Kick-off memo: twin-arm wafer handling robot

Builders of process and inspection tools for wafers up to 200 mm want a clean-room robot that stands in the middle of a tool. It takes a finished wafer out of a station with one arm and puts the next one in with the other. They qualify a robot once and then order it for years. We plan 300 a year. It is a premium product: accuracy and uptime sell it, though price is still compared.

**Performance**
- Payload 3 kg at the end of each arm, blade and wafer included.
- Wafer centre out to 360 mm from the turning axis, on a straight line. Stations lie over 300° round the robot and over 200 mm of height.
- Lift 250 mm/s, turning 270°/s, arm 600 mm/s at its fastest.
- Wafer placed within ±0.2 mm, time after time.

**Room**
- At most 660 mm high with the lift down, and 35 kg, so that two people can place it.
- With both wafers drawn in, everything turns inside a 410 mm circle.

**What it meets**
- Three bolts through 6 mm holes, evenly spaced on a 244 mm circle.
- The customers' blades: 40 mm wide and 2 mm thick at the root, with four M2.5 screws round a vacuum port. The wafer's centre is 190 mm ahead of the port.
- Vacuum at -53 kPa, by two 6 mm tubes.
- Our separate controller: 24 V DC at up to 10 A, and two cables with 25-way D-sub plugs.
- The tool's exhaust, which draws 12 l/s from under the base. Air must never be pushed out of the body towards the wafers.

**Safety**
At an emergency stop or a power cut nothing may sink, and both wafers stay held.

We are a precision machine shop. There is no budget for moulds or casting patterns, and one fitter builds each robot.

---

**Two wafers over one axis**

Both blades have to serve the same stations, so both run over the turning axis, one above the other. The port sits 16 mm ahead of the wrist, so the wafer's centre is 206 mm ahead of it. For 360 mm of reach the wrist must go 154 mm forward. To bring a 200 mm wafer inside the 410 mm circle, it must go 101 mm back.

A telescopic slide would do this, but it puts an open rail beside the wafer. I choose folding arms with two equal links and sealed bearings. With the shoulder swinging 80° forward and 40° back, the wrist moves 2L sin 80° and 2L sin 40°, so the links need at least 79 mm between centres. I take 100: 197 mm forward and 129 back.

Stacking one arm on the other would add over 90 mm to the height and break the 660 limit. So the shoulders stand side by side, 39 mm either side of the axis. Links 71 mm wide then pass with 7 mm between them, because each wrist stays on its own straight line. The right blade sits on a plain block. The left blade lies on a bar on a post, which reaches round the lower wafer with 23 mm to spare. The bar passes 4 mm above the right blade's clamp.

**Arms with no cable in them**

A motor at each joint would mean cables flexing through every elbow. Instead one motor drives each shoulder and toothed belts do the rest. A fixed 60-tooth pulley at the shoulder drives 30 teeth at the elbow. A 30-tooth pulley fixed to the lower link drives 60 at the wrist. The elbow turns back twice as far as the shoulder, and the blade keeps its heading.

At 5 N m the shoulder pushes 25 N at the folded wrist. That is 2.5 N m at the elbow, and 175 N on a pulley of 14.3 mm pitch radius. A 15 mm wide 3GT belt is allowed about 300 N running. The upper belt only holds the heading and is 9 mm wide.

The shoulder motor is a 42 mm stepper behind a 50:1 hollow strain-wave gear, which has practically no play. At 200°/s the wrist does 0.2 m × 3.49 rad/s = 698 mm/s. The drive should still give about 7 N m there; speeding up 3 kg by 2 m/s² takes 1.2, or about 1.8 with the arm's own mass.

Vacuum has to cross the joints too. At shoulder, elbow and wrist a drilled shaft turns on a fixed steel pipe in an O-ring, so no tube above the turret has to bend.

**Turning the lines**

Six lines must reach the turret: two motors, two sensors, two vacuum tubes. A slip ring with a rotary union would wear and leak, and the swing is less than a full turn. I put the lines in one flat sleeve wound three times, like a clock spring, and take them up through a hollow size 20 strain-wave gear. The turret rides on that gear's own cross-roller bearing. Two payloads at full reach give 2 × 29.4 N × 0.403 m = 24 N m, about 30 with the arms, 38 in a normal stop of the lift and roughly 70 if the brake alone stops it on the way down, against 90 allowed.

The motor sits beside the gear. An endless belt round the hollow shaft could not be changed without pulling the cables out, so I use two spur gears of 60 teeth. The acetal pinion is the part that wears, and the motor slides sideways out of mesh with it. At 270°/s I expect 17 N m at the turret. With the arms drawn in, bringing an estimated 0.34 kg m² to 4.7 rad/s in a quarter of a second takes 6.4. The motor then turns at 2250 rpm, where a stepper on 24 V has little left, so the controller must step its supply up to 48 V for the drivers.

**Lift in a short drum**

About 25 kg moves with both payloads, or 245 N. A belt hoist on a 30-tooth pulley would need 245 × 0.0143 = 3.5 N m to hold, more than a compact motor or brake gives directly. A ball screw of 10 mm lead turns back with only about 0.35 N m. A 1.3 N m spring-applied brake, keyed to the screw itself, holds that even with the belt off. A closed-loop stepper turns the screw at 1500 rpm for 250 mm/s and should give 520 N.

Two rails 330 mm long fit under the deck. Two blocks on each take up 88 mm, which leaves room for 240 mm of stroke; 224 lies between the limit sensors. The rails stand on steel posts 50 × 18, joined at the top by a steel bridge. The carriage is two aluminium cheeks closed to a channel by a sheet web.

A fixed cover stands inside a moving skirt, and they still overlap by 16 mm at full lift. Coming down, the 230 mm drum displaces 0.0415 m² × 0.25 m/s = 10.4 l/s. The exhaust draws 12, through nineteen holes in the flange.

**Three hundred a year without moulds**

Links are milled from 6061 block, open below, with the bearing bore and shaft socket cut in one set-up. Discs, shells and the arms' pulleys are turned, and these pulleys are hard-anodised for wear. Most plates are laser-cut, and only seats, slots and counterbores are milled. The cover and skirt are rolled 5052 sheet. Shafts are stainless 303 with ground bearing seats. The coil's cup and drum have awkward shapes and light loads, so they are sintered in PA12. Motors, gears, screw, guides, bearings and belts are bought.

One fitter cannot scrape parts into line, so several float until their neighbour has set them. One post is dowelled and the other is set by running the carriage. The lift plate and the bridge follow the nut, and each reach gear follows its shoulder shaft.

**Order of building and service**

The frame and lift come first, then the deck, which is wired on the bench. Its ten lines hang in a U-shaped loop to the base, where eight leads plug into a junction board and two tubes go to the vacuum units. Cover, skirt and turret drives follow. The arms are built on the bench and go on with the turret's top. The wrist blocks come last.

For service, the cover slides up inside the skirt and parks on two screws. Hands would then reach in under some 19 kg that the brake alone holds, so a turned aluminium prop comes with each robot and goes in first. It stands on the base flange, over one of the two bumpers away from the plugs. The carriage comes down on to it, 15 mm from the upper limit, with a cheek's edge in the prop's slot. The turret's top lifts off with both arms after four screws and two clamp collars, and the vacuum pipes unplug with it. Jack screws tension the arm belts from outside.

The left wrist block has 27° of setting slots and is drawn at one end of them, 25° askew. It must be set parallel before work.

**Against the memo**

- Payload: met by calculation for the lift, the rotation bearing and the belts in normal running; the left bracket's stiffness is to be tested.
- Reach: met, 197 + 16 + 190 = 403 mm.
- Stations: met, 340° of turning and 224 mm of lift. The blades lie 14 mm apart in height, so both arms share 210 mm of it, which leaves 10 for picking a wafer up.
- Speeds: met on calculated motor torque; suppliers' curves must confirm it.
- ±0.2 mm: to be tested. A full motor step is 0.036° at the turret, or 0.25 mm at the wafer, so the drivers must divide steps.
- Height: met, 600.5 mm.
- Turning circle: met at 367 mm. The left bracket's corner is outermost, at 183 mm radius; the wafer's edge is at 177.
- Mass: about 30 kg by estimate; the first robot will be weighed.
- Bolts, vacuum and plugs: met as given.
- Blades: not yet met. The seats have four M2.5 threads, 28 × 16 mm apart round the port; the memo gives no spacing, so it must be asked for. Both arms feed the port from below, so one version serves both; hung under its bar, the left blade would have to be fed from above. The seats are 40.4 mm wide, as 40 would not take a blade at the upper end of ±0.3 mm (ISO 2768-m). In that play a blade may stand up to 1.3° askew, which the wrists' setting slots take out. The blades' own tolerance is still to be asked for, as is the side on which their port opens. If it opens above, the vacuum has to come through the clamps, and a way for it must be worked out; the model has none.
- 240 W supply: the controller must gain the 48 V step-up, and the power is to be tested with all axes moving. Lifting alone takes 245 N × 0.25 m/s = 61 W. At full speed the gears' drag adds 0.36 N m × 236 rad/s = 85 W for turning and 26 W for each arm: 198 W before acceleration and losses. The full sum must be done before release, and the controller may have to move the axes in turn.
- Exhaust: met on displaced air; particle counts are to be tested.
- Stop and power cut: the brake holds 3.7 times the load. The vacuum valves are open without current, and check valves keep the suction if the pump stops. The brake closes in 20 ms, and the controller must keep the lift motor holding until then. How long the suction lasts isn't shown: the leak must be measured, and a reservoir added if it is too fast. Otherwise met by design, to be proved on the first robot.
- Uptime: open. The lives of pinion, belts, bearings, coiled lines and sliding O-rings have to be worked out, and service intervals set from them.
- Cost: not costed; it needs suppliers' prices for 300 a year before release.

The blocks' centres are only 45 mm apart on each rail, the price of the stroke. I estimate 80 N/mm and 13 Hz at the blades at full lift, so settling time needs measuring. The left bracket may sag about 0.75 mm under full payload, out of the 4 mm gap. If the load is centred on the wafer, 29.4 N × 0.19 m = 5.6 N m also twists the bar and lowers the wafer's centre by over 1 mm more. The customers must say what drop their stations allow; if it is less, the bar must be thicker. A crash at full reach could pull about 960 N on the lower belt, which is allowed 500 at a stall, and 510 N on the upper one, which is allowed 180, so the arm's timing must be checked after one. That doesn't protect the belts: the drivers' torque must be limited while an arm is out, or the belts widened. Rotation and reach have no encoders; they count from home sensors and will not notice a lost step by themselves. The turret's smallest slip, four full steps, puts the wafer 1 mm out. The controller therefore compares all three counts with the home sensors between wafers, and stops if one is off; this costs cycle time, still to be measured.

design.py (build123d, millimetres) builds the pieces and their assembly, and ends with product, the parts list, where each made piece names the folder of its shop programs. Its other words: bodies: what moves as one, the first standing still; joins: how the copies of a body hold; joints: a tree, each at 0 in the pose drawn; stops: copies that meet at the end of a range; couples: gears, screws, belts and cables; cables: drawn only; order: each copy with the way it comes from, and how far; show: about six seconds of the product at work; stands: false if it is held, hung or bolted down; mounted: what a wall, door or bench holds; beside: lies by the product; slings: cloth or cord fast to two bodies; carries: the load of its use; yearly: how many are made in a year; spec: the ratings, loads, sizes and flows of such a product; drives: what moves each axis; tools: tool points with their payload; unit: two parts of one bought reducer or screw. Part 1 of 5:

FILE: design.py
"""Twin-arm wafer transfer robot: lift, rotation, and two belt-coupled arms that reach in a straight line toward -y."""

import math
from functools import cache

from build123d import *


def polar(r, angle, centre=(0, 0)):
    return (centre[0] + r * math.cos(math.radians(angle)), centre[1] + r * math.sin(math.radians(angle)))


def ring(pcd, count, start=0, centre=(0, 0)):
    return [polar(pcd / 2, start + 360 * k / count, centre) for k in range(count)]


def corners(x, y, centre=(0, 0)):
    return [(centre[0] + i * x, centre[1] + j * y) for i in (1, -1) for j in (1, -1)]


def shifted(points, x, y=0):
    return [(a + x, b + y) for a, b in points]


def side_by_side(widths, gap):
    """The middle of each, from the middle of the row."""
    steps = [width + gap for width in widths.values()]
    return {name: sum(steps[:k]) + (steps[k] - sum(steps)) / 2 for k, name in enumerate(widths)}


# ---- Screws and fits
PITCH = {2.5: 0.45, 3: 0.5, 4: 0.7, 5: 0.8, 6: 1}
TAP_DRILL = {2.5: 2.05, 3: 2.5, 4: 3.3, 5: 4.2, 6: 5}
CLEARANCE = {2.5: 2.9, 3: 3.4, 4: 4.5, 5: 5.5, 6: 6.6}
CAP_HEAD = {3: 5.5, 4: 7, 5: 8.5, 6: 10}
COUNTERBORE = {3: 6.2, 4: 8, 5: 9.5, 6: 11}
HEX_KEY = {2.5: 2, 3: 2.5, 4: 3, 5: 4, 6: 5}
SUNK_HEAD = 2.24  # ISO 10642 head, in diameters
LEAD_IN = 0.5
PLAY = 0.04  # off the spigot, at every pilot
TIGHT, SLIP = -0.02, 0.02  # reamed dowel holes, and sockets
SEAT = 0.01  # a ground k5 journal is so much over, and an M6 bore so much under, its bearing ring
END_GAP = 0.3  # at a shaft's end, so that its screws squeeze the bearings' rings
SHEET_PLAY = 0.3  # off a spigot for a rolled sheet
EDGE_BREAK = 0.3  # brushed on to the cut edges of a rolled sheet

# ---- Axes
STROKE = 240
SWING = 170
FORWARD, BACK = 80, 40  # shoulder angles
SHOULDER_X = 39
LINK = 100
ASKEW = 25  # the left wrist block stands at one end of its setting slots
HEADING_RANGE = 27
GEAR_RATIO, LEAD = 50, 10

# ---- Drum, from the floor up
FLANGE_D, FLANGE_T = 254, 10
FIXING_PCD, FIXING_D, FIXING_START, LEVELLING_ANGLE = 244, 6, -90, 5
COVER_D, SHEET_T = 214, 1.5
COVER_TOP = 305
COVER_SCREW_ANGLES, COVER_SCREW_Z = (24, -24, 119, -119), 21
SEAM_ANGLE, SEAM_W, SEAM_DEPTH = 51.5, 0.5, 0.2  # the cover's butt joint, from the middle of its window; it is welded from inside
WINDOW_HALF_ANGLE, WINDOW_Z, WINDOW_H = 50, 15, 31
LABEL_ANGLE, LABEL_SPAN, LABEL_Z, LABEL_H, FOIL_T = -103.5, 24, 21, 25, 0.5
DRUM_D = 230
SKIRT_Z, BAND_Z, BAND_TOP, SHELL_Z, SHELL_TOP, DRUM_TOP = 49, 266, 371, 371.7, 457, 460
SKIRT_SCREW_ANGLES, SKIRT_SCREW_Z = [-24 + 90 * k for k in range(4)], 262.5
PATCH_D, OVAL_W, FILM_T = 16, 24, 0.2
ROUND_PATCH_ANGLE, SIGHT_PATCH_ANGLE, ROUND_PATCH_Z = 25.5, 17.5, 444
OVAL_PATCH_ANGLES, OVAL_PATCH_Z, OVAL_HOLE_ANGLE = (14, 34), 410, 2.8
HALF_TURNS = (0, 180)

# ---- Toothed belts, 3GT
BELT_PITCH, PITCH_LINE, BELT_BACK = 3, 0.38, 1.2
GROOVE_D, GROOVE_SINK, TIP_ROUND, TOOTH_LEAD_IN = 1.85, 0.24, 0.25, 0.4
BIG_TEETH, SMALL_TEETH, REACH_TEETH, LIFT_TEETH = 60, 30, 36, 30
LOWER_BELT, WIDE_BELT, NARROW_BELT, PULLEY_HUB = 15, 9, 6, 5

# ---- Motors and gears
NEMA23 = dict(side=56.4, holes=47.14, m=4, pilot=38.1, shaft=6.35, ear=5, notch=9)  # NEMA 23 face
NEMA17 = dict(side=42, holes=31, m=3, pilot=22, shaft=5, thread=4.5)  # NEMA 17 face
LIFT_MOTOR_L, THETA_MOTOR_L, REACH_MOTOR_L, ENCODER_D, ENCODER_L = 76, 54, 40, 40, 16
FLAT, FLAT_L, SOCKET_OUT, SOCKET_IN = 0.5, 15, 6, 5  # a shaft's flat; a motor's socket, from its side and its back
GEAR20 = dict(d=90, length=28, pcd=80, count=6, start=0, out_d=56, out_top=37, out_pcd=46, out_count=6, out_start=30, m=4, shaft=30, bore=21, tail=19, pilot=68)
GEAR14 = dict(d=74, length=22, pcd=66, count=8, start=22.5, out_d=46, out_top=26, out_pcd=38, out_count=8, out_start=0, m=3, shaft=20, bore=14, tail=20, pilot=36)
MODULE, SPUR_TEETH, PRESSURE_ANGLE, BACKLASH, SPUR_W, SPUR_HUB = 1, 60, 20, 0.05, 8, 6
SPUR_R, WHEEL_HUB_R, WHEEL_DISH_R, WHEEL_WEB, PINION_HUB_R = MODULE * (SPUR_TEETH + 2) / 2, 20, 26, 3, 8
MOTOR_PLATE_T, TENSION_SLOT, SPACER_D, SPACER_L, NUT_STRIP_W, NUT_STRIP_T = 6, 3, 10, 20, 10, 5

# ---- Lift frame
POST_W, POST_Y, POST_T, POST_TOP, RAIL_GROOVE, RAIL_SINK = 50, 83, 18, 341, 1, 7
POST_H, POST_MID = POST_TOP - FLANGE_T, POST_Y + POST_T / 2
POST_FOOT_SCREWS, POST_FOOT_PINS, POST_HEAD_SCREWS = (-19, 0, 19), (-9.5, 9.5), (-16, 0, 16)
PARK_Z, PARK_SINK = 259, 4.5  # a screw in each post's back; backed out by 8, it carries the raised base cover
RAIL_W, RAIL_H, RAIL_Z, RAIL_L = 15, 10, 14, 330  # size 15 miniature guide
RAIL_ROOM = 0.3  # in the post's groove, on the side away from its datum flank
RAIL_SCREWS = [25 + 40 * k for k in range(8)]
BLOCK_W, BLOCK_L, GUIDE_H, BLOCK_ZS, BLOCK_HOLES = 32, 43, 16, (36.5, 81.5), (12.5, 10)
BRIDGE_T, BRIDGE_R, BRIDGE_GAP_X, BRIDGE_GAP_Y, BRIDGE_NOTCH_Y = 15, 103, 52, 76, 85
NUT_WAY_D, TOP_HOUSING_D, TOP_HOUSING_H, TOP_HOUSING_SINK, UPPER_BUMPER_D = 30, 36, 18, 6, 42
TOP_HOUSING_Z = POST_TOP + BRIDGE_T - TOP_HOUSING_SINK
SCREW_X, SCREW_D, SCREW_FOOT, LIFT_MOTOR_X = 74, 16, 12, 8
LIFT_PLATE_Z, LIFT_PULLEY_Z = FLANGE_T + SPACER_L, 11.5
LIFT_PLATE_OUTLINE = [(-24, -40), (84, -40), (102, -18), (102, 18), (84, 40), (-24, 40)]
LIFT_PLATE_SCREWS, LIFT_PLATE_FLOAT = [(-15, 34), (-15, -34), (SCREW_X, 35), (SCREW_X, -35)], 0.5
THRUST_BOSS_H, THRUST_LIP = 20, 4
THRUST_SHIM, THRUST_SHIM_T = (19, 25.9), 0.3  # DIN 988 19 x 26, picked so that the bearings stand up to 0.05 proud, for the brake to clamp
BRAKE_D, BRAKE_L, BRAKE_BORE, BRAKE_SINK, BRAKE_SCREWS = 55, 15, 22, 3.2, ring(47, 4, 45)
BRAKE_Z, BRAKE_HUB_L, BRAKE_SEAT_D, BRAKE_KEY = LIFT_PLATE_Z + THRUST_BOSS_H, 12, 12, dict(w=4, length=8, sink=2.5)  # DIN 6885 key
NUT_Z, NUT_L, NUT_D, NUT_FLANGE_D, NUT_FLATS, NUT_FLANGE_T = 73, 45, 28, 48, 40, 10  # DIN 69051 form B nut 16 x 10
NUT_SCREWS = [polar(19, s * a) for s in (1, -1) for a in (45, 90, 135)]  # DIN 69051 hole pattern 1, for M5
BUMPER_T, FLANGE_SINK, LOCK_NUT_T = 3, 5.5, 5.2
PROP_D, PROP_L, PROP_SLOT, PROP_FOOT_D, PROP_FOOT_L, PROP_SOCKET_D = 16, 220, 6, 12.4, 48, 10.4  # its foot passes the vacuum unit
SUMP_D, SUMP_DEPTH, EXHAUST_D, EXHAUST_SCREWS = 58, 4, 9.5, ring(70, 4, 45, (SCREW_X, 0))
EXHAUST_HOLES = shifted([(0, 0), *ring(23, 6), *ring(40, 6, 30), *ring(46, 6)], SCREW_X)
LUG_W, LUG_T, LUG_H, LUG_LEAD_IN, LUG_SCREWS = 26, 11, 17, 1.5, [(-6, -8), (-6, 8)]

# ---- Connector bay and wiring
PANEL_X, PANEL_T, PANEL_W, PANEL_H, PANEL_FOOT = -76, 2, 140, 35, 17
PANEL_SCREWS = [(11, -63), (11, 63)]
TONGUE_W, WAY_W, WAY_H, WAY_Z = 100, 76, 14, 52  # the panel's tongue, and the way through it for the leads
ROOF_R, ROOF_T, ROOF_BACK, ROOF_POSTS = 104.5, 2, -62, [polar(99.5, a) for a in (132, -132)]
BOARD_L, BOARD_W, BOARD_T, STANDOFF_W, STANDOFF_H = 52, 112, 1.6, 5.5, 6
BOARD_Z = FLANGE_T + STANDOFF_H
BOARD_SCREWS = [(x, y) for x in (21, 47.5) for y in (-52, 52)]
DSUB_YS, DSUB_AXIS, DSUB_JACKS, DSUB_W, DSUB_H = (-27.5, 27.5), 6.3, 47.04, 53, 12.5  # D-sub 25, IEC 60807-3
DSUB_LOCKS = [(9.12, y + s * DSUB_JACKS / 2) for y in DSUB_YS for s in (-1, 1)]
DSUB_Z = BOARD_Z + BOARD_T + DSUB_AXIS
INLET_Y, INLET_Z, INLET_THREAD, INLET_HEAD = 61.5, 32, 10, 2.5
JST = {"PH": dict(pitch=2, end=1.95, width=4.5, height=8, amps=2), "XH": dict(pitch=2.5, end=2.45, width=5.8, height=10, amps=3),
       "VH": dict(pitch=3.96, end=1.95, width=8.5, height=16.5, amps=10)}
HEADERS = {  # series, pins, and place on the board; only leads with the same pin-out have the same plug
    "left vacuum": ("PH", 4, 24, -41.5), "lift motor": ("VH", 4, 24, -26.3), "rotation motor": ("VH", 4, 24, -9.4), "left motor": ("XH", 4, 24, 5.8),
    "right motor": ("XH", 4, 24, 19.3), "brake": ("XH", 2, 24, 30.3), "right vacuum": ("PH", 4, 24, 41.3),
    **{name: ("XH", 3, 45, 11.2 * (k - 3.5)) for k, name in enumerate(
        ["rotation limit -", "left home", "right home", "rotation home", "rotation limit +", "lift limit -", "lift home", "lift limit +"])},
    "lift encoder": ("PH", 5, 35.5, -24),
}
LARGE_CORE, SMALL_CORE, SENSOR_LEAD_D, TUBE_D = 2.5, 2, 2.5, 3  # a motor's lead is four single cores of 0.75 or 0.35 mm2, side by side
RIBBON = {"rotation limit -": SENSOR_LEAD_D, "rotation motor": LARGE_CORE, "left vacuum": TUBE_D, "left home": SENSOR_LEAD_D, "left motor": SMALL_CORE,
          "right motor": SMALL_CORE, "right home": SENSOR_LEAD_D, "right vacuum": TUBE_D, "rotation home": SENSOR_LEAD_D, "rotation limit +": SENSOR_LEAD_D}
RIBBON_WS = {name: d * (4 if name.endswith("motor") else 1) for name, d in RIBBON.items()}
COMB_RIB, PINCH = 1.5, 0.3  # a clamp's grooves are so much shallower than their leads
RIBBON_YS = side_by_side(RIBBON_WS, COMB_RIB)
CLAMP_L, CLAMP_H, CLAMP_T, CLAMP_SCREW_Y, CLAMP_Z, MOVING_CLAMP_Z = 74, 14, 8, 33, 210, 150
VACUUM_AT, VACUUM_L, VACUUM_W, VACUUM_SCREWS = (14, 49), 56, 15, [(-24, 0), (24, 0)]
SENSOR_SCREWS, SENSOR_EAR, SENSOR_H, SENSOR_LEAD = [(-9.5, 0), (9.5, 0)], 3, 13.5, (6, -4, 3)
SENSOR_RAIL_T, SENSOR_RAIL_Y, SENSOR_RAIL_Z, SENSOR_RAIL_W, SENSOR_RAIL_L = 3, 84, 20, 29, 304
FLAG_T, FLAG_TAB, LIFT_FLAG_Z, LIFT_FLAG_W, LIFT_FLAG_SCREWS = 1.5, 8, 55, 30, [(0, -9), (0, 9)]
LIMIT_MARGIN, HOME_LIFT = 8, 12  # the lift's limits switch so far short of the bumpers, as it brakes in 6, and its home so far up
LIFT_SENSOR_ZS = (LIFT_FLAG_Z - LIFT_FLAG_W / 2 + LIMIT_MARGIN, *(LIFT_FLAG_Z + LIFT_FLAG_W / 2 + lift for lift in (HOME_LIFT, STROKE - LIMIT_MARGIN)))
SENSOR_RAIL_SCREW_ZS = (108, 188, 288)
LANE_Y, LANE_W = SENSOR_RAIL_Y - SENSOR_LEAD[0], 3 * SENSOR_LEAD_D  # the lift sensors' leads run down behind their rail, side by side
LEAD_WINDOW, LEAD_WINDOW_DROP, TIE_HOLE_D, RAIL_TIE_ZS, POST_TIE_Z = (8, 14), 14, 3, (23.5, 56, 120, 175, 230, 275), 27
ENCODER_LEAD_AT, MOTOR_TIE_ZS = (LIFT_MOTOR_X, -(NEMA23["side"] + TUBE_D) / 2), (58, 101)  # tied to the lift motor's flank, inside the nut plate's fork

# ---- Carriage and rotation drive
CHEEK_W, CHEEK_T, CHEEK_Z, DECK_Z = 86, 10, FLANGE_T + BUMPER_T, 358
CHEEK_Y, CHEEK_H = POST_Y + RAIL_GROOVE - GUIDE_H - CHEEK_T, DECK_Z - CHEEK_Z
CHEEK_MID, CHEEK_SCREW_X = CHEEK_Y + CHEEK_T / 2, 34
NUT_PLATE_Z, NUT_PLATE_T, NUT_PLATE_GAP_X, NUT_PLATE_GAP_Y = NUT_Z + NUT_FLANGE_T, 15, 42, 34
TIE_H, TIE_X, TIE_FACE, TIE_BACK, TIE_SCREW_ZS = 20, 40, 25, 15, (5, 15)
TIE_Z = MOVING_CLAMP_Z - TIE_H / 2
WEB_T, WEB_MARGIN, WEB_SCREW_ZS = 2, 8, [108 + 64 * k for k in range(4)]
CHEEK_TIE_ZS, CHEEK_TIE_REACH, CHEEK_TIE_T = WEB_SCREW_ZS[2:], 10, 2  # in the threads that the web leaves free; they hold the rotation sensors' leads off the pinion
DECK_FOOT, DECK_WELL, DECK_TOP, DECK_R, DECK_BOSS_R = 345, 363, 370, 104.5, 50.5  # the base cover passes over it
BAND_BORE_R, BAND_SPIGOT, BAND_PILOT, BAND_LIP_R, BAND_LEDGE_R, BAND_LEDGE_T = 109.5, 10, 8, 111.5, 97, 3.5
BAND_SCREWS, BAND_NOTCH_R, BAND_NOTCH_W, BAND_NOTCH_DEPTH, BAND_NOTCH_SPAN = ring(201, 3), 99, 13, 4.5, 90
THETA_GEAR_Z, THETA_MOTOR_X = DECK_FOOT - GEAR20["length"], -MODULE * SPUR_TEETH
THETA_PLATE_Z = THETA_GEAR_Z - SPACER_L - MOTOR_PLATE_T
THETA_PLATE_SCREWS = [polar(GEAR20["pcd"] / 2, a) for a in (60, 120, -60, -120)]
SPUR_Z = THETA_GEAR_Z - GEAR20["tail"]
THETA_SENSOR_R, THETA_LIMIT = 90.5, SWING + 4.5  # the flag's edge reaches a limit sensor at 172 degrees
THETA_SENSORS = ((-THETA_LIMIT, 0), (140, 180), (THETA_LIMIT, 0))  # place round the deck, and turn
DECK_LEAD_HOLES, LEAD_HOLE_D = [polar(90, -156), polar(90, 156)], 14
THETA_STOP_R, STOP_PIN_D, STOP_PIN_L, STOP_PIN_OUT = 70.5, 6, 14, (3.5, 5.5)  # out of the deck and of the floor; they meet at 175 degrees
DOG_W, DOG_L, DOG_H, DOG_PLAY, DOG_TRAVEL, BUFFER_W, BUFFER_L = 14, 20, 8, 0.2, 6.5, 8, 16  # the deck's pin rides on a dog between two buffers
KEEPER_W, KEEPER_T, KEEPER_SCREWS = 12, 5, [(0, -31), (0, 31)]

# ---- Coil: a flat sleeve makes one band of the turret's six lines; it is wound three times between a drum and a cup like a clock's spring
SKIN = 0.3  # the sleeve's walls
COIL_LINES = side_by_side({name: width for name, width in RIBBON_WS.items() if not name.startswith("rotation")}, SKIN)
COIL_T, COIL_H = TUBE_D + 2 * SKIN, sum(RIBBON_WS[name] + SKIN for name in COIL_LINES) + SKIN
COIL_ANGLE, COIL_PITCH, COIL_TURNS, HORN_WRAP = 20, 6.6, 3, 135  # it is tight 245 degrees one way and loose 225 the other, for a swing of 180
CUP_Z, CUP_H, CUP_WALL, CUP_R, CUP_EAR_T, CUP_SNOUT = 196, 35, 2, 41.5, 5, 41
COIL_SIDES = [CUP_R - CUP_WALL - COIL_T / 2 - k * COIL_PITCH / 4 for k in range(4 * COIL_TURNS + 1)]  # from the axis to the band, at each quarter turn
COIL_DRUM_Z = CUP_Z + CUP_WALL
COIL_Z = COIL_DRUM_Z + COIL_H / 2
BAND_CLAMP_L, BAND_CLAMP_W, BAND_CLAMP_PAD, BAND_CLAMP_SCREWS = 44, 10, 3, [(0, -18), (0, 18)]
CUP_POSTS, CUP_POST_L = ring(91, 2, 90), THETA_PLATE_Z - CUP_Z - CUP_H
COIL_DRUM_R, COIL_DRUM_WALL, COIL_DRUM_TOP, COIL_LID_Z, COIL_LID_R = 16, 2.5, 287, 228.5, 38.5
HORN_X, DRUM_EAR, DRUM_SCREW_AT = -8.5, 5, (16, 282)
HORN_R, BAND_TIE_SPAN = COIL_SIDES[-1] + HORN_X - COIL_T / 2, COIL_DRUM_WALL + COIL_T + 0.2

# ---- Turret
SPINDLE_Z, SPINDLE_WEB, SPINDLE_TOP, SPINDLE_BORE_R, SPINDLE_R = 350, 359, 372, 27.5, 33
SPINDLE_FLANGE_R, SPINDLE_FLANGE_T, SPINDLE_SPIGOT, FLOOR_SINK = 48, 8, 4, 5.5
SPINDLE_SCREWS, SPINDLE_PIN = ring(86, 6, 30), [polar(43, 60)]
GUARD_D, GUARD_STEM_D, GUARD_BORE, GUARD_Z = 20, 19.6, 17, 274
GUARD_FLANGE_R, GUARD_FLANGE_T, GUARD_SCREWS = 18, 3.5, ring(28, 3, 90)
FLOOR_Z, FLOOR_TOP, FLOOR_R, FLOOR_HOLE_R = 376, 386, 76, 30
THETA_FLAG_X, THETA_FLAG_SCREWS = 67, [(0, -6), (0, 6)]
PILLARS, PILLAR_D, PILLAR_SPIGOT_D, PILLAR_SPIGOT, PILLAR_NECK_D = corners(48, 50), 12, 9, 2, 8
DRIVE_PLATE_Z, DRIVE_PLATE_FLOAT, DISC_Z = 401, 0.3, 450
DRIVE_PLATE_OUTLINE = [(1, -12), (42, -60), (72, -60), (104, -10), (104, 10), (72, 60), (-24, 93), (-49, 71), (1, 12.5)]
REACH_GEAR_Z = DRIVE_PLATE_Z + MOTOR_PLATE_T
REACH_CENTRES, REACH_PULLEY_Z = 60, 387
REACH_MOTOR_ANGLE = math.degrees(math.acos(-SHOULDER_X / REACH_CENTRES))
REACH_MOTOR_AT = polar(REACH_CENTRES, REACH_MOTOR_ANGLE, (SHOULDER_X, 0))
MOTOR_LEAD_HOLE, SENSOR_LEAD_HOLE = polar(40, REACH_MOTOR_ANGLE, REACH_MOTOR_AT), (94, 0)
PLATE_LEAD_HOLES = [MOTOR_LEAD_HOLE, SENSOR_LEAD_HOLE]
FLOOR_LEADS = {"motor": 4 * SMALL_CORE, "home": SENSOR_LEAD_D}  # one arm's motor lead and the other's sensor lead lie on the floor, midway between the belts
FLOOR_TIE_R, FLOOR_TIE_W, FLOOR_LEAD_YS = 52, sum(FLOOR_LEADS.values()), side_by_side(FLOOR_LEADS, 0)
PLATE_TIE_R, PLATE_TIE_ANGLE, PLATE_TIE_W = 54, 20, 5  # round the shoulder; it holds a sensor's lead down under the flag
HUB_Z, HUB_FLANGE_D, HUB_FLANGE_T, HUB_D, HUB_H, HUB_BORE, HUB_SLIT = 429.5, 50, 6, 24, 19.5, 20, 5.1
WING_R, WING_ANGLE, REACH_BUMPER_D, REACH_BUMPER_H, REACH_BUMPER_ANGLES = 36, 61, 10, 5, (112.5, 202.5)  # they meet at 88 degrees forward and 43 back
HUB_KEY, KEY_MID = dict(w=5, length=10, sink=3.5), 7  # DIN 6885 key; it lies in one of the hub's slits, and only clocks the arm
HUB_CLAMP_D, HUB_CLAMP_W, HUB_CLAMP_SLIT, HUB_CLAMP_SEAT = 45, 10, 1.5, 3.5
HUB_CLAMP_Y = polar(SHOULDER_X, ROUND_PATCH_ANGLE)[1]  # its screw points at the round patch
REACH_FLAG_ANGLE, REACH_SENSOR_ANGLE, REACH_SENSOR_R = 22.5, 63.5, 51  # the sensor is shaded from 36.5 degrees back to the stop, so home always lies back
PIPE_D, PIPE_BORE, PIPE_Z, PIPE_TOP = 4, 2.5, 384, 446
PIPE_FOOT_W, PIPE_FOOT_L, PIPE_FOOT_T, PIPE_BOSS_D, PIPE_BOSS_H, PIPE_FOOT_SCREWS = 14, 32, 8, 9, 10, [(0, -11), (0, 11)]
PIPE_FOOT_Z = FLOOR_TOP - PIPE_FOOT_T
PIPE_GUIDE_D, PIPE_GUIDE_L, PIPE_WAY_D, PIPE_WAY_L, PIPE_SEAL_D, PIPE_SEAL_W = 10, 5, 4.2, 40, 6.5, 1.9  # the seat squeezes an O-ring 4 x 1.5 by a sixth
SHELL_BORE_R, SHELL_LEDGE_R, LEDGE_T, SHELL_SCREWS = 112, 105, 10, ring(219, 6, 30)
ACCESS_D, ACCESS_MOUTH = 6, 7.2  # the holes under the patches, and their countersink at the patch's face, which breaks the edge by 0.4

# ---- Arms; x runs from shoulder or wrist to the elbow, and levels count from a link's underside
LINK_W, LOWER_Z, LOWER_H, UPPER_Z, UPPER_H = 71, 463, 48, 513.5, 41
ELBOW = (LINK, 0)
WALL, CEILING, LOWER_SHELF, UPPER_SHELF, LID_T, LID_W, POCKET_R = 4, 8, 24.5, 22, 2, 66, 5.5
SADDLE_X, SADDLE_YS = 36, (-8, 1)  # from the driven shaft to the pillar that holds the swivel pipe
SIDE_LID_SCREWS, LID_BOSS_R, LID_FORK_X, LEVER_PAD_Y = [(88, 28), (88, -28)], 4, 10, 10
UPPER_LID_SCREWS = [*SIDE_LID_SCREWS, (SADDLE_X, SADDLE_YS[0])]
LOWER_LID_SCREWS = [*SIDE_LID_SCREWS, (42, -9), (128, 0), (LINK - SADDLE_X, SADDLE_YS[0])]
IDLER_LEVEL, PULLEY_LEVEL, TEETH_LEVEL, BELT_LEVEL, LOWER_TEETH_TOP, UPPER_TEETH_TOP = 5.5, 6, 6.8, 7, 22.5, 17
SHOULDER_BEARING, ARM_BEARING = (30, 42, 7, 45, 1.75), (20, 32, 7, 35, 1.5)  # bore, outside, width, flange, its width
HOUSING_D, HOUSING_TOP, HOUSING_NECK_D = 63, 464.5, 62  # with the link's rebate and wall they make a labyrinth
HOUSING_H, HOUSING_SCREWS, HOUSING_PIN = 30, ring(52, 6, 30), [(26, 0)]
SHOULDER_FOOT, SHOULDER_END, SHOULDER_BOSS_D, ELBOW_BARB_Z = 435, 31, 34, 5
SHOULDER_SCREWS, SHOULDER_PIN = ring(21, 4, 45), [(-10.5, 0)]
SHAFT_FOOT, COLLAR_D, END_SCREWS, END_PIN = 17.5, 23.5, ring(13, 3), [polar(6.5, 60)]
SWIVEL_D, SWIVEL_WALL, SWIVEL_BEND, SWIVEL_SPAN, SWIVEL_TOP, SWIVEL_STUB, SWIVEL_LEAD_IN = 3, 0.5, 6, 55, 22, 16.5, 0.3
SWIVEL_LEVEL = LID_T + SWIVEL_D / 2
SWIVEL_SEAL_D, SWIVEL_WAY_D, PORT_L, ARM_TUBE_D = 5.5, 3.6, 23.5, 4  # the seat squeezes an O-ring 3 x 1.5 by a sixth
ELBOW_BEARING_TOP, ELBOW_END, ELBOW_BOSS_D, ELBOW_BOSS_LEVEL, BARB_SLOT = 46.5, 24, 26, 20, 6.2
ELBOW_BEARING_FOOT, WRIST_BEARING_FOOT = LOWER_SHELF - ARM_BEARING[4], UPPER_SHELF - ARM_BEARING[4]
ELBOW_POST_D, ELBOW_POST_SINK, ELBOW_POST_T = 52, 3, 7.5
ELBOW_POST_SCREWS, ELBOW_POST_PIN = ring(43, 3, 60), [(21.5, 0)]
CAP_D, CAP_H = 55, 6
CAP_SPIGOT_D, CAP_SPIGOT, CAP_SCREWS = 48, 1, [(0, -17), (0, 17)]
LOWER_JACK_X, UPPER_JACK_X, PATCH_LEVEL = 79, 62, 21
LOWER_IDLER_Y, UPPER_IDLER_Y = 19, 16  # where belts of 339 and 342 are taut
LEVER_ARM, LEVER_W, LEVER_T, IDLER_D = 15, 10, 5, 16
LEVER_POCKET, LEVER_POCKET_AT = (42, 18), (63.5, 17.5)  # in the lower link
BELT_GUARD_D, BELT_GUARD_L, BELT_GUARD_NECK_D, BELT_GUARD_NECK = 11.6, 17, 7, 2

# ---- Wrists; levels count from a hub's underside
WRIST_Z, WRIST_HUB_D = 555.5, 59
WRIST_FLANGE_D, WRIST_FLANGE_T, WRIST_SOCKET, WRIST_PCD, WRIST_SCREW_LEVEL = 36, 5, 4.5, 28, 10
RIGHT_TRIM = 3  # degrees each way, by which the right blade is set along its path
FRONT, MOUNT_BACK, MOUNT_W, BLADE_W, BLADE_T, BLADE_CLAMP_T = -WRIST_HUB_D / 2, 4, 44, 40, 2, 2
BLADE_ROOM = 0.4  # in the seat's width, for blades of 40 +-0.3
BLADE_BACK, PORT_Y, BLADE_SCREWS = 1, -16, corners(14, 8, (0, -16))
SHIM_NOSE = 5
RIGHT_UNDER, RIGHT_TOP = 20, 29
LEFT_HUB_TOP, FOOT_UNDER, FOOT_TOP, FOOT_NOSE, BAR_UNDER, BAR_T = 13.5, 11, 19, 9, 35, 8
BRACKET_X, BRACKET_POST_T, BRACKET_W, BAR_REBATE = -94, 10, 27, 0.5
BRACKET_PORT = (BRACKET_X + BRACKET_POST_T / 2, PORT_Y)
BRACKET_SCREWS = [(BRACKET_PORT[0], PORT_Y + y) for y in (-8.5, 8.5)]
DUCT_W, DUCT_H, PORT_D, SEAL_D, SEAL_DEPTH = 2.7, 2, 2.5, 5.9, 1.2  # the seats grip an O-ring 3 x 1.5, and squeeze it by a fifth
THIN_STRIP, THICK_STRIP = (6.5, FOIL_T), (9, 2)  # width and thickness
RIGHT_DUCT = [(0, 0), (-SHOULDER_X, 0), (-SHOULDER_X, PORT_Y)]
FOOT_DUCT, BAR_DUCT = [(0, 0), BRACKET_PORT], [BRACKET_PORT, (SHOULDER_X, PORT_Y)]


# ======== Features, used inside BuildPart

WAYS = {"+X": (1, 0, 0), "-X": (-1, 0, 0), "+Y": (0, 1, 0), "-Y": (0, -1, 0), "+Z": (0, 0, 1), "-Z": (0, 0, -1)}
BASED = (Align.CENTER, Align.CENTER, Align.MIN)
CENTRE = [(0, 0)]
HOLES, PROFILES, RIMS = [], [], []  # the hole table, the turned outline and the toothed rim of the piece in hand


def on(way, level, points=CENTRE):
    """Places on the face that looks that way; points give the other two coordinates in the order x, y, z."""
    k = "XYZ".index(way[1])
    return [Location(Plane((*p[:k], level, *p[k:]), x_dir=(0, 1, 0) if k == 0 else (1, 0, 0), z_dir=WAYS[way])) for p in points]


def radial(r, z, angles):
    return [Rot(0, 0, a) * Pos(r, 0, z) * Rot(0, 90, 0) for a in angles]


def rod(d, z0, z1, points=CENTRE, mode=Mode.ADD):
    with Locations(*on("+Z", z0, points)):
        Cylinder(d / 2, z1 - z0, align=BASED, mode=mode)


def block(x0, x1, y0, y1, z0, z1, mode=Mode.ADD):
    with Locations((x0, y0, z0)):
        Box(x1 - x0, y1 - y0, z1 - z0, align=Align.MIN, mode=mode)


def slab(sketch, z0, z1, mode=Mode.ADD):
    extrude(Pos(0, 0, z0) * sketch, z1 - z0, dir=(0, 0, 1), mode=mode)


def hexagon(across, z0, z1, mode=Mode.ADD):
    with BuildSketch() as flats:
        RegularPolygon(across / 2, 6, major_radius=False)
    slab(flats.sketch, z0, z1, mode)


def turned(profile, edge=LEAD_IN, mode=Mode.ADD):
    """Revolves (r, z) corners, listed anticlockwise, with a chamfer on each outside corner; a third number is that corner's own chamfer."""
    points = []
    for before, here, after in zip(profile[-1:] + profile[:-1], profile, profile[1:] + profile[:1]):
        p, back, ahead = Vector(here[:2]), Vector(before[:2]) - Vector(here[:2]), Vector(after[:2]) - Vector(here[:2])
        size = here[2] if len(here) > 2 else min(edge, 0.4 * back.length, 0.4 * ahead.length)
        broken = size and here[0] > 0 and ahead.cross(back).Z > 0 and abs(ahead.dot(back)) < 1e-6
        points += [p + back.normalized() * size, p + ahead.normalized() * size] if broken else [p]
    PROFILES.append([(p.X, p.Y) for p in points])
    with BuildSketch(Plane.XZ) as half:
        Polygon(*PROFILES[-1], align=None)
    revolve(half.sketch, Axis.Z, mode=mode)


def sleeve(bore, d, z0, z1, edge=LEAD_IN):
    turned([(bore / 2, z0), (d / 2, z0), (d / 2, z1), (bore / 2, z1)], edge)


def hole(kind, places, d, depth, mouth=0, **more):
    HOLES.extend(dict(kind=kind, place=p, d=d, depth=depth, mouth=mouth, **more) for p in places)
    with Locations(*places):
        Hole(d / 2, depth)
        if mouth:
            Cone(d / 2, mouth / 2, (mouth - d) / 2, align=(Align.CENTER, Align.CENTER, Align.MAX), mode=Mode.SUBTRACT)


def drilled(places, d, depth):
    hole("drill", places, d, depth)


def recess(places, d, depth):
    hole("flat", places, d, depth)


def reamed(places, d, depth):
    hole("ream", places, d, depth, mouth=d + 0.6)


def bored(places, d, depth):
    hole("bore", places, d, depth, mouth=d + 2 * min(LEAD_IN, 0.3 * depth))


def tapped(places, m, depth, through=False, mouth=0):
    """A thread of that depth; a blind one is drilled three pitches deeper."""
    hole("tap", places, m, depth, mouth, through=through)
    if not through:
        with Locations(*places):
            Hole(TAP_DRILL[m] / 2, depth + 3 * PITCH[m])


def cleared(places, m, depth, sunk=0):
    drilled(places, CLEARANCE[m], depth)
    if sunk:
        recess(places, COUNTERBORE[m], sunk)


def countersunk(places, m, depth):
    hole("drill", places, CLEARANCE[m], depth, mouth=SUNK_HEAD * m)


def tip_r(teeth):
    return round(teeth * BELT_PITCH / (2 * math.pi) - PITCH_LINE, 2)


def rim_r(teeth):
    """A pulley's flange, which guides the belt."""
    return math.floor(2 * tip_r(teeth) + 3.4) / 2


def belt_phase():
    """Where the small pulley's first groove lies, so that the belt's plain run holds a whole number of teeth from the large pulley's."""
    big, small = (teeth * BELT_PITCH / (2 * math.pi) for teeth in (BIG_TEETH, SMALL_TEETH))
    lean = math.asin((big - small) / LINK)
    plain = big * (math.pi / 2 + lean) + LINK * math.cos(lean) + small * (math.pi / 2 - lean)
    return -math.degrees(plain % BELT_PITCH / small)


def tip_round_angle(teeth):
    """From a groove's centre line to the centres of the tip radii beside it."""
    a, b, c = tip_r(teeth) - GROOVE_SINK, tip_r(teeth) - TIP_ROUND, GROOVE_D / 2 + TIP_ROUND
    return math.degrees(math.acos((a * a + b * b - c * c) / (2 * a * b)))


def belt_teeth(teeth, foot, top, phase=0):
    """Cuts a turned rim down to 3GT teeth: round grooves, tip radii, and a lead-in for the belt at their upper end."""
    RIMS.append((teeth, foot, top, phase))
    tip, half, pitch = tip_r(teeth), tip_round_angle(teeth), 360 / teeth
    with BuildSketch() as toothed:
        with BuildLine():
            for angle in [phase + k * pitch for k in range(teeth)]:
                centre = Vector(polar(tip - GROOVE_SINK, angle))
                near, far = (centre + (Vector(polar(tip - TIP_ROUND, angle + s * half)) - centre).normalized() * GROOVE_D / 2 for s in (-1, 1))
                RadiusArc(polar(tip, angle - half), near, -TIP_ROUND)
                ThreePointArc(near, polar(tip - GROOVE_SINK - GROOVE_D / 2, angle), far)
                RadiusArc(far, polar(tip, angle + half), -TIP_ROUND)
                RadiusArc(polar(tip, angle + half), polar(tip, angle + pitch - half), -tip)
        make_face()
    with BuildSketch() as waste:
        Circle(rim_r(teeth) + 1)
        add(toothed.sketch, mode=Mode.SUBTRACT)
    slab(waste.sketch, foot, top, Mode.SUBTRACT)
    turned([(tip - TOOTH_LEAD_IN, top), (tip + 1, top - TOOTH_LEAD_IN - 1), (tip + 1, top)], edge=0, mode=Mode.SUBTRACT)


def spur_teeth(z0, z1):
    """Cuts involute teeth in a rim, with a tooth on +x; each flank is the arc through three points of the involute."""
    pitch_r = MODULE * SPUR_TEETH / 2
    base_r, radii = pitch_r * math.cos(math.radians(PRESSURE_ANGLE)), (pitch_r - 1.25 * MODULE, pitch_r, SPUR_R + 0.1)
    unrolled = [math.tan(a) - a for a in (math.acos(base_r / r) for r in radii)]
    flank = [polar(r, math.degrees((math.pi * MODULE / 2 + BACKLASH) / (2 * pitch_r) + u - unrolled[1])) for r, u in zip(radii, unrolled)]
    other = [(x, -y) for x, y in flank]
    with BuildSketch() as gap:
        with BuildLine():
            ThreePointArc(*flank)
            ThreePointArc(*other)
            Line(flank[0], other[0])
            Line(flank[2], other[2])
        make_face()
    with BuildSketch() as gaps:
        with Locations(*[Rot(0, 0, 360 * (k + 0.5) / SPUR_TEETH) for k in range(SPUR_TEETH)]):
            add(gap.sketch)
    slab(gaps.sketch, z0, z1, Mode.SUBTRACT)


def keyway(key, d, z):
    """In the -x side of a shaft of diameter d."""
    with BuildSketch(Plane.YZ.offset(key["sink"] - d / 2)) as slot:
        with Locations((0, z)):
            SlotOverall(key["length"], key["w"] + TIGHT, rotation=90)
    extrude(slot.sketch, -key["sink"], mode=Mode.SUBTRACT)


def rounded(points, r):
    with BuildSketch() as outline:
        Polygon(*points, align=None)
        fillet(outline.vertices(), r)
    return outline.sketch


def track(points, width):
    """A strip with round ends along a line of points."""
    with BuildSketch() as strip:
        for a, b in zip(points, points[1:]):
            with Locations(((a[0] + b[0]) / 2, (a[1] + b[1]) / 2)):
                SlotCenterToCenter(math.dist(a, b), width, rotation=math.degrees(math.atan2(b[1] - a[1], b[0] - a[0])))
    return strip.sketch


def arc_slots(r, width, span, *starts):
    with BuildSketch() as slots:
        for start in starts:
            with BuildLine(mode=Mode.PRIVATE) as line:
                CenterArc((0, 0), r, start, span)
            SlotArc(line.edge(), width)
    return slots.sketch


def oblong(x, y, r, at=(0, 0)):
    with BuildSketch() as outline:
        with Locations(at):
            RectangleRounded(x, y, r)
    return outline.sketch


def sharp(sketch):
    """The corners of a sketch at which its outline kinks."""
    def kinks(v):
        a, b = (e.tangent_at(0 if (e @ 0 - Vector(v)).length < 1e-4 else 1) for e in sketch.edges() if min((e @ t - Vector(v)).length for t in (0, 1)) < 1e-4)
        return abs(a.dot(b)) < 0.9995
    return [v for v in sketch.vertices() if sum(min((e @ t - Vector(v)).length for t in (0, 1)) < 1e-4 for e in sketch.edges()) == 2 and kinks(v)]


def motor_slots(motor, at, angle=0):
    """Pilot and screw slots, along which a motor slides to tighten its belt, or to set its gears' mesh."""
    with BuildSketch() as slots:
        with Locations(Pos(*at) * Rot(0, 0, angle)):
            SlotCenterToCenter(TENSION_SLOT, motor["pilot"] + 0.4)
            with GridLocations(motor["holes"], motor["holes"], 2, 2):
                SlotCenterToCenter(TENSION_SLOT, CLEARANCE[motor["m"]])
    return slots.sketch


def arc_sheet(r, t, span, z0, z1, mode=Mode.ADD):
    """Part of a round wall of inner radius r, centred on +x."""
    with BuildSketch(Plane.XZ.rotated((0, 0, -span / 2))) as wall:
        with Locations((r, z0)):
            Rectangle(t, z1 - z0, align=Align.MIN)
    revolve(wall.sketch, Axis.Z, span, mode=mode)


def bent_tab(x, width, drop):
    """A flag's tab: bent down from the sheet on z = 0, with its middle plane at x."""
    inner, outer = x - FLAG_T / 2, x + FLAG_T / 2
    with BuildSketch(Plane.XZ) as side:
        with BuildLine():
            FilletPolyline((inner - 2 * FLAG_T, 0), (inner, 0), (inner, -drop), radius=FLAG_T)
            FilletPolyline((inner - 2 * FLAG_T, FLAG_T), (outer, FLAG_T), (outer, -drop), radius=2 * FLAG_T)
            Line((inner - 2 * FLAG_T, 0), (inner - 2 * FLAG_T, FLAG_T))
            Line((inner, -drop), (outer, -drop))
        make_face()
    extrude(side.sketch, width / 2, both=True)


# ======== Base

LUG_R = (COVER_D - SHEET_PLAY) / 2 - SHEET_T
LUG_PLACES = [Rot(0, 0, a) * Pos(LUG_R, 0, FLANGE_T) for a in COVER_SCREW_ANGLES]
VACUUM_PLACES = [Pos(VACUUM_AT[0], s * VACUUM_AT[1], FLANGE_T) for s in (-1, 1)]
LEVELLING_SCREWS = [p for s in (-1, 1) for p in ring(FIXING_PCD, 3, FIXING_START + s * LEVELLING_ANGLE)]


def within(frames, places):
    return [frame * place for frame in frames for place in places]


def at_posts(xs):
    return [(x, s * POST_MID) for s in (1, -1) for x in xs]


def at_master_post(xs):
    """Only this post is dowelled; the other is set by running the carriage, and then tightened."""
    return at_posts(xs)[:len(xs)]


def make_base_flange():
    with BuildPart() as flange:
        sleeve(0, FLANGE_D, 0, FLANGE_T)
        drilled(on("+Z", FLANGE_T, ring(FIXING_PCD, 3, FIXING_START)), FIXING_D, FLANGE_T)
        tapped(on("+Z", FLANGE_T, LEVELLING_SCREWS), 6, FLANGE_T, through=True, mouth=6 + 2 * LEAD_IN)
        tapped(on("+Z", FLANGE_T, shifted(PANEL_SCREWS, PANEL_X)), 4, FLANGE_T, through=True)
        drilled(on("-Z", 0, LIFT_PLATE_SCREWS), 4 + 2 * LIFT_PLATE_FLOAT, FLANGE_T)
        recess(on("-Z", 0, LIFT_PLATE_SCREWS), COUNTERBORE[4], FLANGE_SINK)
        small = on("+Z", FLANGE_T, shifted(BOARD_SCREWS, PANEL_X) + ROOF_POSTS) + within(LUG_PLACES, on("+Z", 0, LUG_SCREWS)) + within(VACUUM_PLACES, on("+Z", 0, VACUUM_SCREWS))
        tapped(small, 3, FLANGE_T, through=True)
        reamed(on("+Z", FLANGE_T, at_master_post(POST_FOOT_PINS)), 4 + TIGHT, FLANGE_T)
        cleared(on("-Z", 0, at_posts(POST_FOOT_SCREWS)), 5, FLANGE_T, sunk=FLANGE_SINK)
        recess(on("+Z", FLANGE_T, [(SCREW_X, 0)]), SUMP_D, SUMP_DEPTH)  # the exhaust's way under the lift belt's pulley
        drilled(on("+Z", FLANGE_T - SUMP_DEPTH, EXHAUST_HOLES), EXHAUST_D, FLANGE_T - SUMP_DEPTH)  # the tool's exhaust draws 12 l/s, more than a down stroke displaces
        tapped(on("+Z", FLANGE_T, EXHAUST_SCREWS), 4, FLANGE_T, through=True)  # for the flange of the exhaust's duct
    return flange.part


def make_guide_post():
    """Its inner face lies on y = 0. The groove's -x flank is the datum: the rail is pushed against it while its screws are tightened."""
    with BuildPart() as post:
        block(-POST_W / 2, POST_W / 2, 0, POST_T, 0, POST_H)
        block(-RAIL_W / 2, RAIL_W / 2 + RAIL_ROOM, 0, RAIL_GROOVE, 0, POST_H, Mode.SUBTRACT)
        cleared(on("+Y", POST_T, [(0, RAIL_Z - FLANGE_T + z) for z in RAIL_SCREWS]), 4, POST_T - RAIL_GROOVE, sunk=RAIL_SINK)
        tapped(on("+Y", POST_T, [(0, PARK_Z - FLANGE_T)]), 4, POST_T - RAIL_GROOVE, through=True)
        recess(on("+Y", POST_T, [(0, PARK_Z - FLANGE_T)]), COUNTERBORE[4], PARK_SINK)
        tapped(on("-Z", 0, [(x, POST_T / 2) for x in POST_FOOT_SCREWS]), 5, 14)
        reamed(on("-Z", 0, [(x, POST_T / 2) for x in POST_FOOT_PINS]), 4 + SLIP, 8)
        tapped(on("+Z", POST_H, [(x, POST_T / 2) for x in POST_HEAD_SCREWS]), 5, 14)
        tapped(on("-X", -POST_W / 2, [(POST_T / 2, z - FLANGE_T) for z in SENSOR_RAIL_SCREW_ZS]), 3, 8)
        tips = SENSOR_RAIL_Y + SENSOR_SCREWS[1][0] - POST_Y
        drilled(on("-X", -POST_W / 2, [(tips, z - FLANGE_T) for z in LIFT_SENSOR_ZS]), 4, 2)  # room for the tips of the sensors' screws
    return post.part


def make_top_bridge():
    """Ties the posts' heads into a portal. It has no dowel: the screw centres it, with the nut at the top, before it is tightened."""
    with BuildPart() as bridge:
        with BuildSketch() as plan:
            Circle(BRIDGE_R)
            for x, half in ((-POST_W / 2, BRIDGE_R), (BLOCK_W / 2 + 2, BRIDGE_NOTCH_Y)):
                with Locations((x, 0)):
                    Rectangle(BRIDGE_R, 2 * half, align=(Align.MAX, Align.CENTER), mode=Mode.SUBTRACT)
            RectangleRounded(2 * BRIDGE_GAP_X, 2 * BRIDGE_GAP_Y, 20, mode=Mode.SUBTRACT)
            fillet(sharp(plan.sketch_local), 3)
        extrude(amount=BRIDGE_T)
        drilled(on("+Z", BRIDGE_T, [(SCREW_X, 0)]), NUT_WAY_D, BRIDGE_T)
        bored(on("+Z", BRIDGE_T, [(SCREW_X, 0)]), TOP_HOUSING_D, TOP_HOUSING_SINK)
        cleared(on("+Z", BRIDGE_T, at_posts(POST_HEAD_SCREWS)), 5, BRIDGE_T, sunk=5.5)
    return bridge.part

def make_top_housing():
    """Pressed into the bridge, it holds the screw's 608 bearing so high that the ball nut rises through the bridge, with 3 to spare.
    The bearing finds its own height in it, and is bonded there."""
    seat, r, way = (TOP_BEARING[1] + PLAY) / 2, (TOP_HOUSING_D + 0.05) / 2, TOP_HOUSING_H - TOP_BEARING[2]
    with BuildPart() as housing:
        turned([(NUT_WAY_D / 2, 0), (r, 0), (r, TOP_HOUSING_H), (seat, TOP_HOUSING_H), (seat, way), (NUT_WAY_D / 2, way)])
    return housing.part


def make_lift_plate():
    """It floats on its screws until the ball nut, run to the bottom, has lined it up with the rails."""
    with BuildPart() as plate:
        slab(rounded(LIFT_PLATE_OUTLINE, 6), 0, MOTOR_PLATE_T)
        rod(BRAKE_D, 0, THRUST_BOSS_H, [(SCREW_X, 0)])
        slab(motor_slots(NEMA23, (LIFT_MOTOR_X, 0)), 0, MOTOR_PLATE_T, Mode.SUBTRACT)
        drilled(on("+Z", THRUST_BOSS_H, [(SCREW_X, 0)]), 23, THRUST_BOSS_H)
        bored(on("+Z", THRUST_BOSS_H, [(SCREW_X, 0)]), 26 - SEAT, THRUST_BOSS_H - THRUST_LIP + THRUST_SHIM_T)  # pair of 7000 bearings, on their shim
        tapped(on("+Z", THRUST_BOSS_H, shifted(BRAKE_SCREWS, SCREW_X)), 3, 10)
        tapped(on("+Z", MOTOR_PLATE_T, LIFT_PLATE_SCREWS), 4, MOTOR_PLATE_T, through=True)
    return plate.part


def make_plate_spacer():
    with BuildPart() as spacer:
        sleeve(CLEARANCE[4], SPACER_D, 0, SPACER_L, edge=0.3)
    return spacer.part


def make_nut_strip():
    """Takes two of a motor's screws, behind the slots; so they are tightened from the motor's side, with no spanner."""
    with BuildPart() as strip:
        with BuildSketch():
            RectangleRounded(NEMA23["holes"] + NUT_STRIP_W, NUT_STRIP_W, 2)
        extrude(amount=NUT_STRIP_T)
        tapped(on("+Z", NUT_STRIP_T, ring(NEMA23["holes"], 2)), NEMA23["m"], NUT_STRIP_T, through=True)
    return strip.part


def make_cover_lug():
    """Its curved face, at the origin, guides the base cover."""
    with BuildPart() as lug:
        with BuildSketch() as plan:
            Rectangle(LUG_T, LUG_W, align=(Align.MAX, Align.CENTER))
            with Locations((-LUG_R, 0)):
                Circle(LUG_R, mode=Mode.INTERSECT)
            fillet(plan.vertices(), 2)
        extrude(amount=LUG_H)
        chamfer(lug.edges().group_by(Axis.Z)[-1], LUG_LEAD_IN)
        cleared(on("+Z", LUG_H, LUG_SCREWS), 3, LUG_H)
        tapped(on("+X", 0, [(0, COVER_SCREW_Z - FLANGE_T)]), 4, LUG_T, through=True)
    return lug.part


def make_service_prop():
    """For service it stands over a lower bumper at +x, with a cheek's edge in its slot, so that the raised carriage cannot sink on to hands."""
    foot, r, top = PROP_FOOT_D / 2, PROP_D / 2, PROP_L + PROP_SLOT
    with BuildPart() as prop:
        turned([(0, 0), (foot, 0, 0.2), (foot, PROP_FOOT_L), (r, PROP_FOOT_L), (r, top), (0, top)])
        recess(on("-Z", 0), PROP_SOCKET_D, BUMPER_T + 1)
        block(-PROP_D, PROP_D, -CHEEK_T / 2 - 0.2, CHEEK_T / 2 + 0.2, PROP_L, top + 1, Mode.SUBTRACT)
    return prop.part


def make_base_cover():
    """Turned half round when fitted, so that its window looks toward -x."""
    with BuildPart() as cover:
        sleeve(COVER_D - 2 * SHEET_T, COVER_D, 0, COVER_TOP - FLANGE_T, edge=EDGE_BREAK)
        arc_sheet(LUG_R - 1, SHEET_T + 2, 2 * WINDOW_HALF_ANGLE, WINDOW_Z - FLANGE_T, WINDOW_Z + WINDOW_H - FLANGE_T, Mode.SUBTRACT)
        window = cover.edges().filter_by_position(Axis.Z, WINDOW_Z - FLANGE_T - EDGE_BREAK, WINDOW_Z + WINDOW_H - FLANGE_T + EDGE_BREAK)
        chamfer([edge for edge in window if edge.length > 2 * SHEET_T], EDGE_BREAK)
        rod(SEAM_W, 0, COVER_TOP - FLANGE_T, [polar((COVER_D + SEAM_W) / 2 - SEAM_DEPTH, SEAM_ANGLE)], Mode.SUBTRACT)
        cleared(radial(COVER_D / 2, COVER_SCREW_Z - FLANGE_T, [a + 180 for a in COVER_SCREW_ANGLES]), 4, 2 * SHEET_T)
    return cover.part


def make_rating_plate():
    with BuildPart() as label:
        arc_sheet(COVER_D / 2, FOIL_T, LABEL_SPAN, 0, LABEL_H)
    return label.part


def make_connector_panel():
    """Its inner face lies on x = 0; the tongue carries the fixed end of the cable loop."""
    top = CLAMP_Z + CLAMP_H / 2 - FLANGE_T
    with BuildPart() as panel:
        with BuildSketch(Plane.XZ):
            with BuildLine():
                FilletPolyline((PANEL_FOOT, 0), (-PANEL_T, 0), (-PANEL_T, top), radius=2 * PANEL_T)
                FilletPolyline((PANEL_FOOT, PANEL_T), (0, PANEL_T), (0, top), radius=PANEL_T)
                Line((PANEL_FOOT, 0), (PANEL_FOOT, PANEL_T))
                Line((-PANEL_T, top), (0, top))
            make_face()
        extrude(amount=PANEL_W / 2, both=True)
        with BuildSketch(Plane.YZ):
            with Locations(*[(s * (PANEL_W + TONGUE_W) / 2, PANEL_H + top / 2) for s in (-1, 1)]):
                RectangleRounded(PANEL_W, top, 5)
            with Locations(*[(y, DSUB_Z - FLANGE_T) for y in DSUB_YS]):
                RectangleRounded(40.6, 10, 2)  # D-sub 25, mounted from behind
            with Locations((0, WAY_Z - FLANGE_T)):
                SlotOverall(WAY_W, WAY_H)
        extrude(amount=-PANEL_T, mode=Mode.SUBTRACT)
        drilled(on("-X", -PANEL_T, [(y + s * DSUB_JACKS / 2, DSUB_Z - FLANGE_T) for y in DSUB_YS for s in (-1, 1)]), 3.2, PANEL_T)
        drilled(on("-X", -PANEL_T, [(s * INLET_Y, INLET_Z - FLANGE_T) for s in (-1, 1)]), INLET_THREAD + 0.2, PANEL_T)
        cleared(on("-X", -PANEL_T, [(s * CLAMP_SCREW_Y, CLAMP_Z - FLANGE_T) for s in (-1, 1)]), 3, PANEL_T)
        cleared(on("+Z", PANEL_T, PANEL_SCREWS), 4, PANEL_T)
    return panel.part


def make_bay_roof():
    """Lies on the panel's shoulders; with its two posts it keeps fingers in the connector bay from the carriage and the belts."""
    with BuildPart() as roof:
        with BuildSketch() as plan:
            Circle(ROOF_R)
            for x, width in ((ROOF_BACK, 2 * ROOF_R), (PANEL_X - 2 * PANEL_T, TONGUE_W + 12)):
                with Locations((x, 0)):
                    Rectangle(2 * ROOF_R, width, align=(Align.MIN, Align.CENTER), mode=Mode.SUBTRACT)
            fillet(sharp(plan.sketch_local), 2)
        extrude(amount=ROOF_T)
        cleared(on("+Z", ROOF_T, ROOF_POSTS), 3, ROOF_T)
    return roof.part


def make_junction_board():
    with BuildPart() as board:
        block(0, BOARD_L, -BOARD_W / 2, BOARD_W / 2, 0, BOARD_T)
        drilled(on("+Z", BOARD_T, BOARD_SCREWS + DSUB_LOCKS), 3.2, BOARD_T)
        power_pins = [(x, y + JST[series]["pitch"] * (k - (pins - 1) / 2)) for series, pins, x, y in HEADERS.values() if series == "VH" for k in range(pins)]
        drilled(on("+Z", BOARD_T, power_pins), 1.7, BOARD_T)
    return board.part


def make_cable_clamp():
    """A comb that pinches each lead and tube of the ribbon in a groove of its own."""
    with BuildPart() as clamp:
        block(-CLAMP_L / 2, CLAMP_L / 2, -CLAMP_H / 2, CLAMP_H / 2, 0, CLAMP_T)
        for name, d in RIBBON.items():
            half = RIBBON_WS[name] / 2 + 0.1
            block(RIBBON_YS[name] - half, RIBBON_YS[name] + half, -CLAMP_H / 2, CLAMP_H / 2, 0, d - PINCH, Mode.SUBTRACT)
        cleared(on("-Z", 0, [(s * CLAMP_SCREW_Y, 0) for s in (-1, 1)]), 3, CLAMP_T)
    return clamp.part


def make_sensor_rail():
    """x runs across it, and -y up the post. Under each sensor a window takes its lead behind the rail, away from the flag, to be tied there."""
    with BuildPart() as rail:
        with BuildSketch():
            with Locations((0, -SENSOR_RAIL_L / 2)):
                RectangleRounded(SENSOR_RAIL_W, SENSOR_RAIL_L, 2)
            with Locations(*[(LANE_Y - SENSOR_RAIL_Y, SENSOR_RAIL_Z - z + LEAD_WINDOW_DROP) for z in LIFT_SENSOR_ZS]):
                RectangleRounded(*LEAD_WINDOW, 2, mode=Mode.SUBTRACT)
        extrude(amount=SENSOR_RAIL_T)
        ties = [(LANE_Y - SENSOR_RAIL_Y + s * (LANE_W + 1) / 2, SENSOR_RAIL_Z - z) for z in RAIL_TIE_ZS for s in (-1, 1)]
        drilled(on("+Z", SENSOR_RAIL_T, ties), TIE_HOLE_D, SENSOR_RAIL_T)
        tapped(on("+Z", SENSOR_RAIL_T, [(x, SENSOR_RAIL_Z - z) for z in LIFT_SENSOR_ZS for x, _ in SENSOR_SCREWS]), 3, SENSOR_RAIL_T, through=True)
        cleared(on("+Z", SENSOR_RAIL_T, [(POST_MID - SENSOR_RAIL_Y, SENSOR_RAIL_Z - z) for z in SENSOR_RAIL_SCREW_ZS]), 3, SENSOR_RAIL_T)
    return rail.part


# ======== Carriage

BLOCK_SCREWS = [p for z in BLOCK_ZS for p in corners(*BLOCK_HOLES, (0, z))]
NUT_PLATE_SCREWS, NUT_PLATE_PINS = ([(s * x, NUT_PLATE_Z + NUT_PLATE_T / 2) for s in (-1, 1)] for x in (36.5, 27.5))
WEB_SCREWS = [(s * CHEEK_MID, z) for s in (-1, 1) for z in WEB_SCREW_ZS]
TIE_SCREWS = [(s * CHEEK_SCREW_X, TIE_Z + z) for s in (-1, 1) for z in TIE_SCREW_ZS]
CHEEK_PINS = [(0, CHEEK_MID), (0, -CHEEK_MID)]
THETA_SENSOR_PLACES = [Rot(0, 0, a) * Pos(THETA_SENSOR_R, 0, DECK_TOP) * Rot(0, 0, turn + 180 * (a < 0)) for a, turn in THETA_SENSORS]


def make_carriage_cheek():
    """Its inner face lies on y = 0. Both edges have the holes for web and tie bar, as one cheek is the other turned round."""
    with BuildPart() as cheek:
        block(-CHEEK_W / 2, CHEEK_W / 2, 0, CHEEK_T, 0, CHEEK_H)
        cleared(on("-Y", 0, shifted(BLOCK_SCREWS, 0, -CHEEK_Z)), 3, CHEEK_T, sunk=3.5)
        cleared(on("+Y", CHEEK_T, shifted(NUT_PLATE_SCREWS, 0, -CHEEK_Z)), 5, CHEEK_T, sunk=5)
        reamed(on("+Y", CHEEK_T, shifted(NUT_PLATE_PINS, 0, -CHEEK_Z)), 4 + TIGHT, CHEEK_T)
        for way, s in (("+X", 1), ("-X", -1)):
            tapped(on(way, s * CHEEK_W / 2, [(CHEEK_T / 2, z - CHEEK_Z) for z in WEB_SCREW_ZS]), 4, 10)
        cleared(on("+Y", CHEEK_T, shifted(TIE_SCREWS, 0, -CHEEK_Z)), 4, CHEEK_T, sunk=4)
        tapped(on("+Z", CHEEK_H, [(s * CHEEK_SCREW_X, CHEEK_T / 2) for s in (-1, 1)]), 5, 12)
        reamed(on("+Z", CHEEK_H, [(0, CHEEK_T / 2)]), 4 + TIGHT, 7)
        tapped(on("-X", -CHEEK_W / 2, [(CHEEK_T / 2, LIFT_FLAG_Z - CHEEK_Z + z) for _, z in LIFT_FLAG_SCREWS]), 3, 8)
    return cheek.part


def make_nut_plate():
    """A fork round the lift motor, from the ball nut to both cheeks."""
    x, nose = CHEEK_W / 2, SCREW_X + 22
    half = [(nose, 26), (x + 8, CHEEK_Y), (-x, CHEEK_Y), (-x, NUT_PLATE_GAP_Y), (NUT_PLATE_GAP_X, NUT_PLATE_GAP_Y)]
    with BuildPart() as plate:
        with BuildSketch() as plan:
            Polygon(*half, *[(a, -b) for a, b in reversed(half)], align=None)
            fillet(plan.vertices().filter_by(lambda v: v.X > 0), 8)
        extrude(amount=NUT_PLATE_T)
        bored(on("-Z", 0, [(SCREW_X, 0)]), NUT_D + PLAY, NUT_PLATE_T)
        tapped(on("-Z", 0, shifted(NUT_SCREWS, SCREW_X)), 5, NUT_PLATE_T, through=True)
        for way, s in (("+Y", 1), ("-Y", -1)):
            tapped(on(way, s * CHEEK_Y, shifted(NUT_PLATE_SCREWS, 0, -NUT_PLATE_Z)), 5, 13)
            reamed(on(way, s * CHEEK_Y, shifted(NUT_PLATE_PINS, 0, -NUT_PLATE_Z)), 4 + SLIP, 8)
    return plate.part
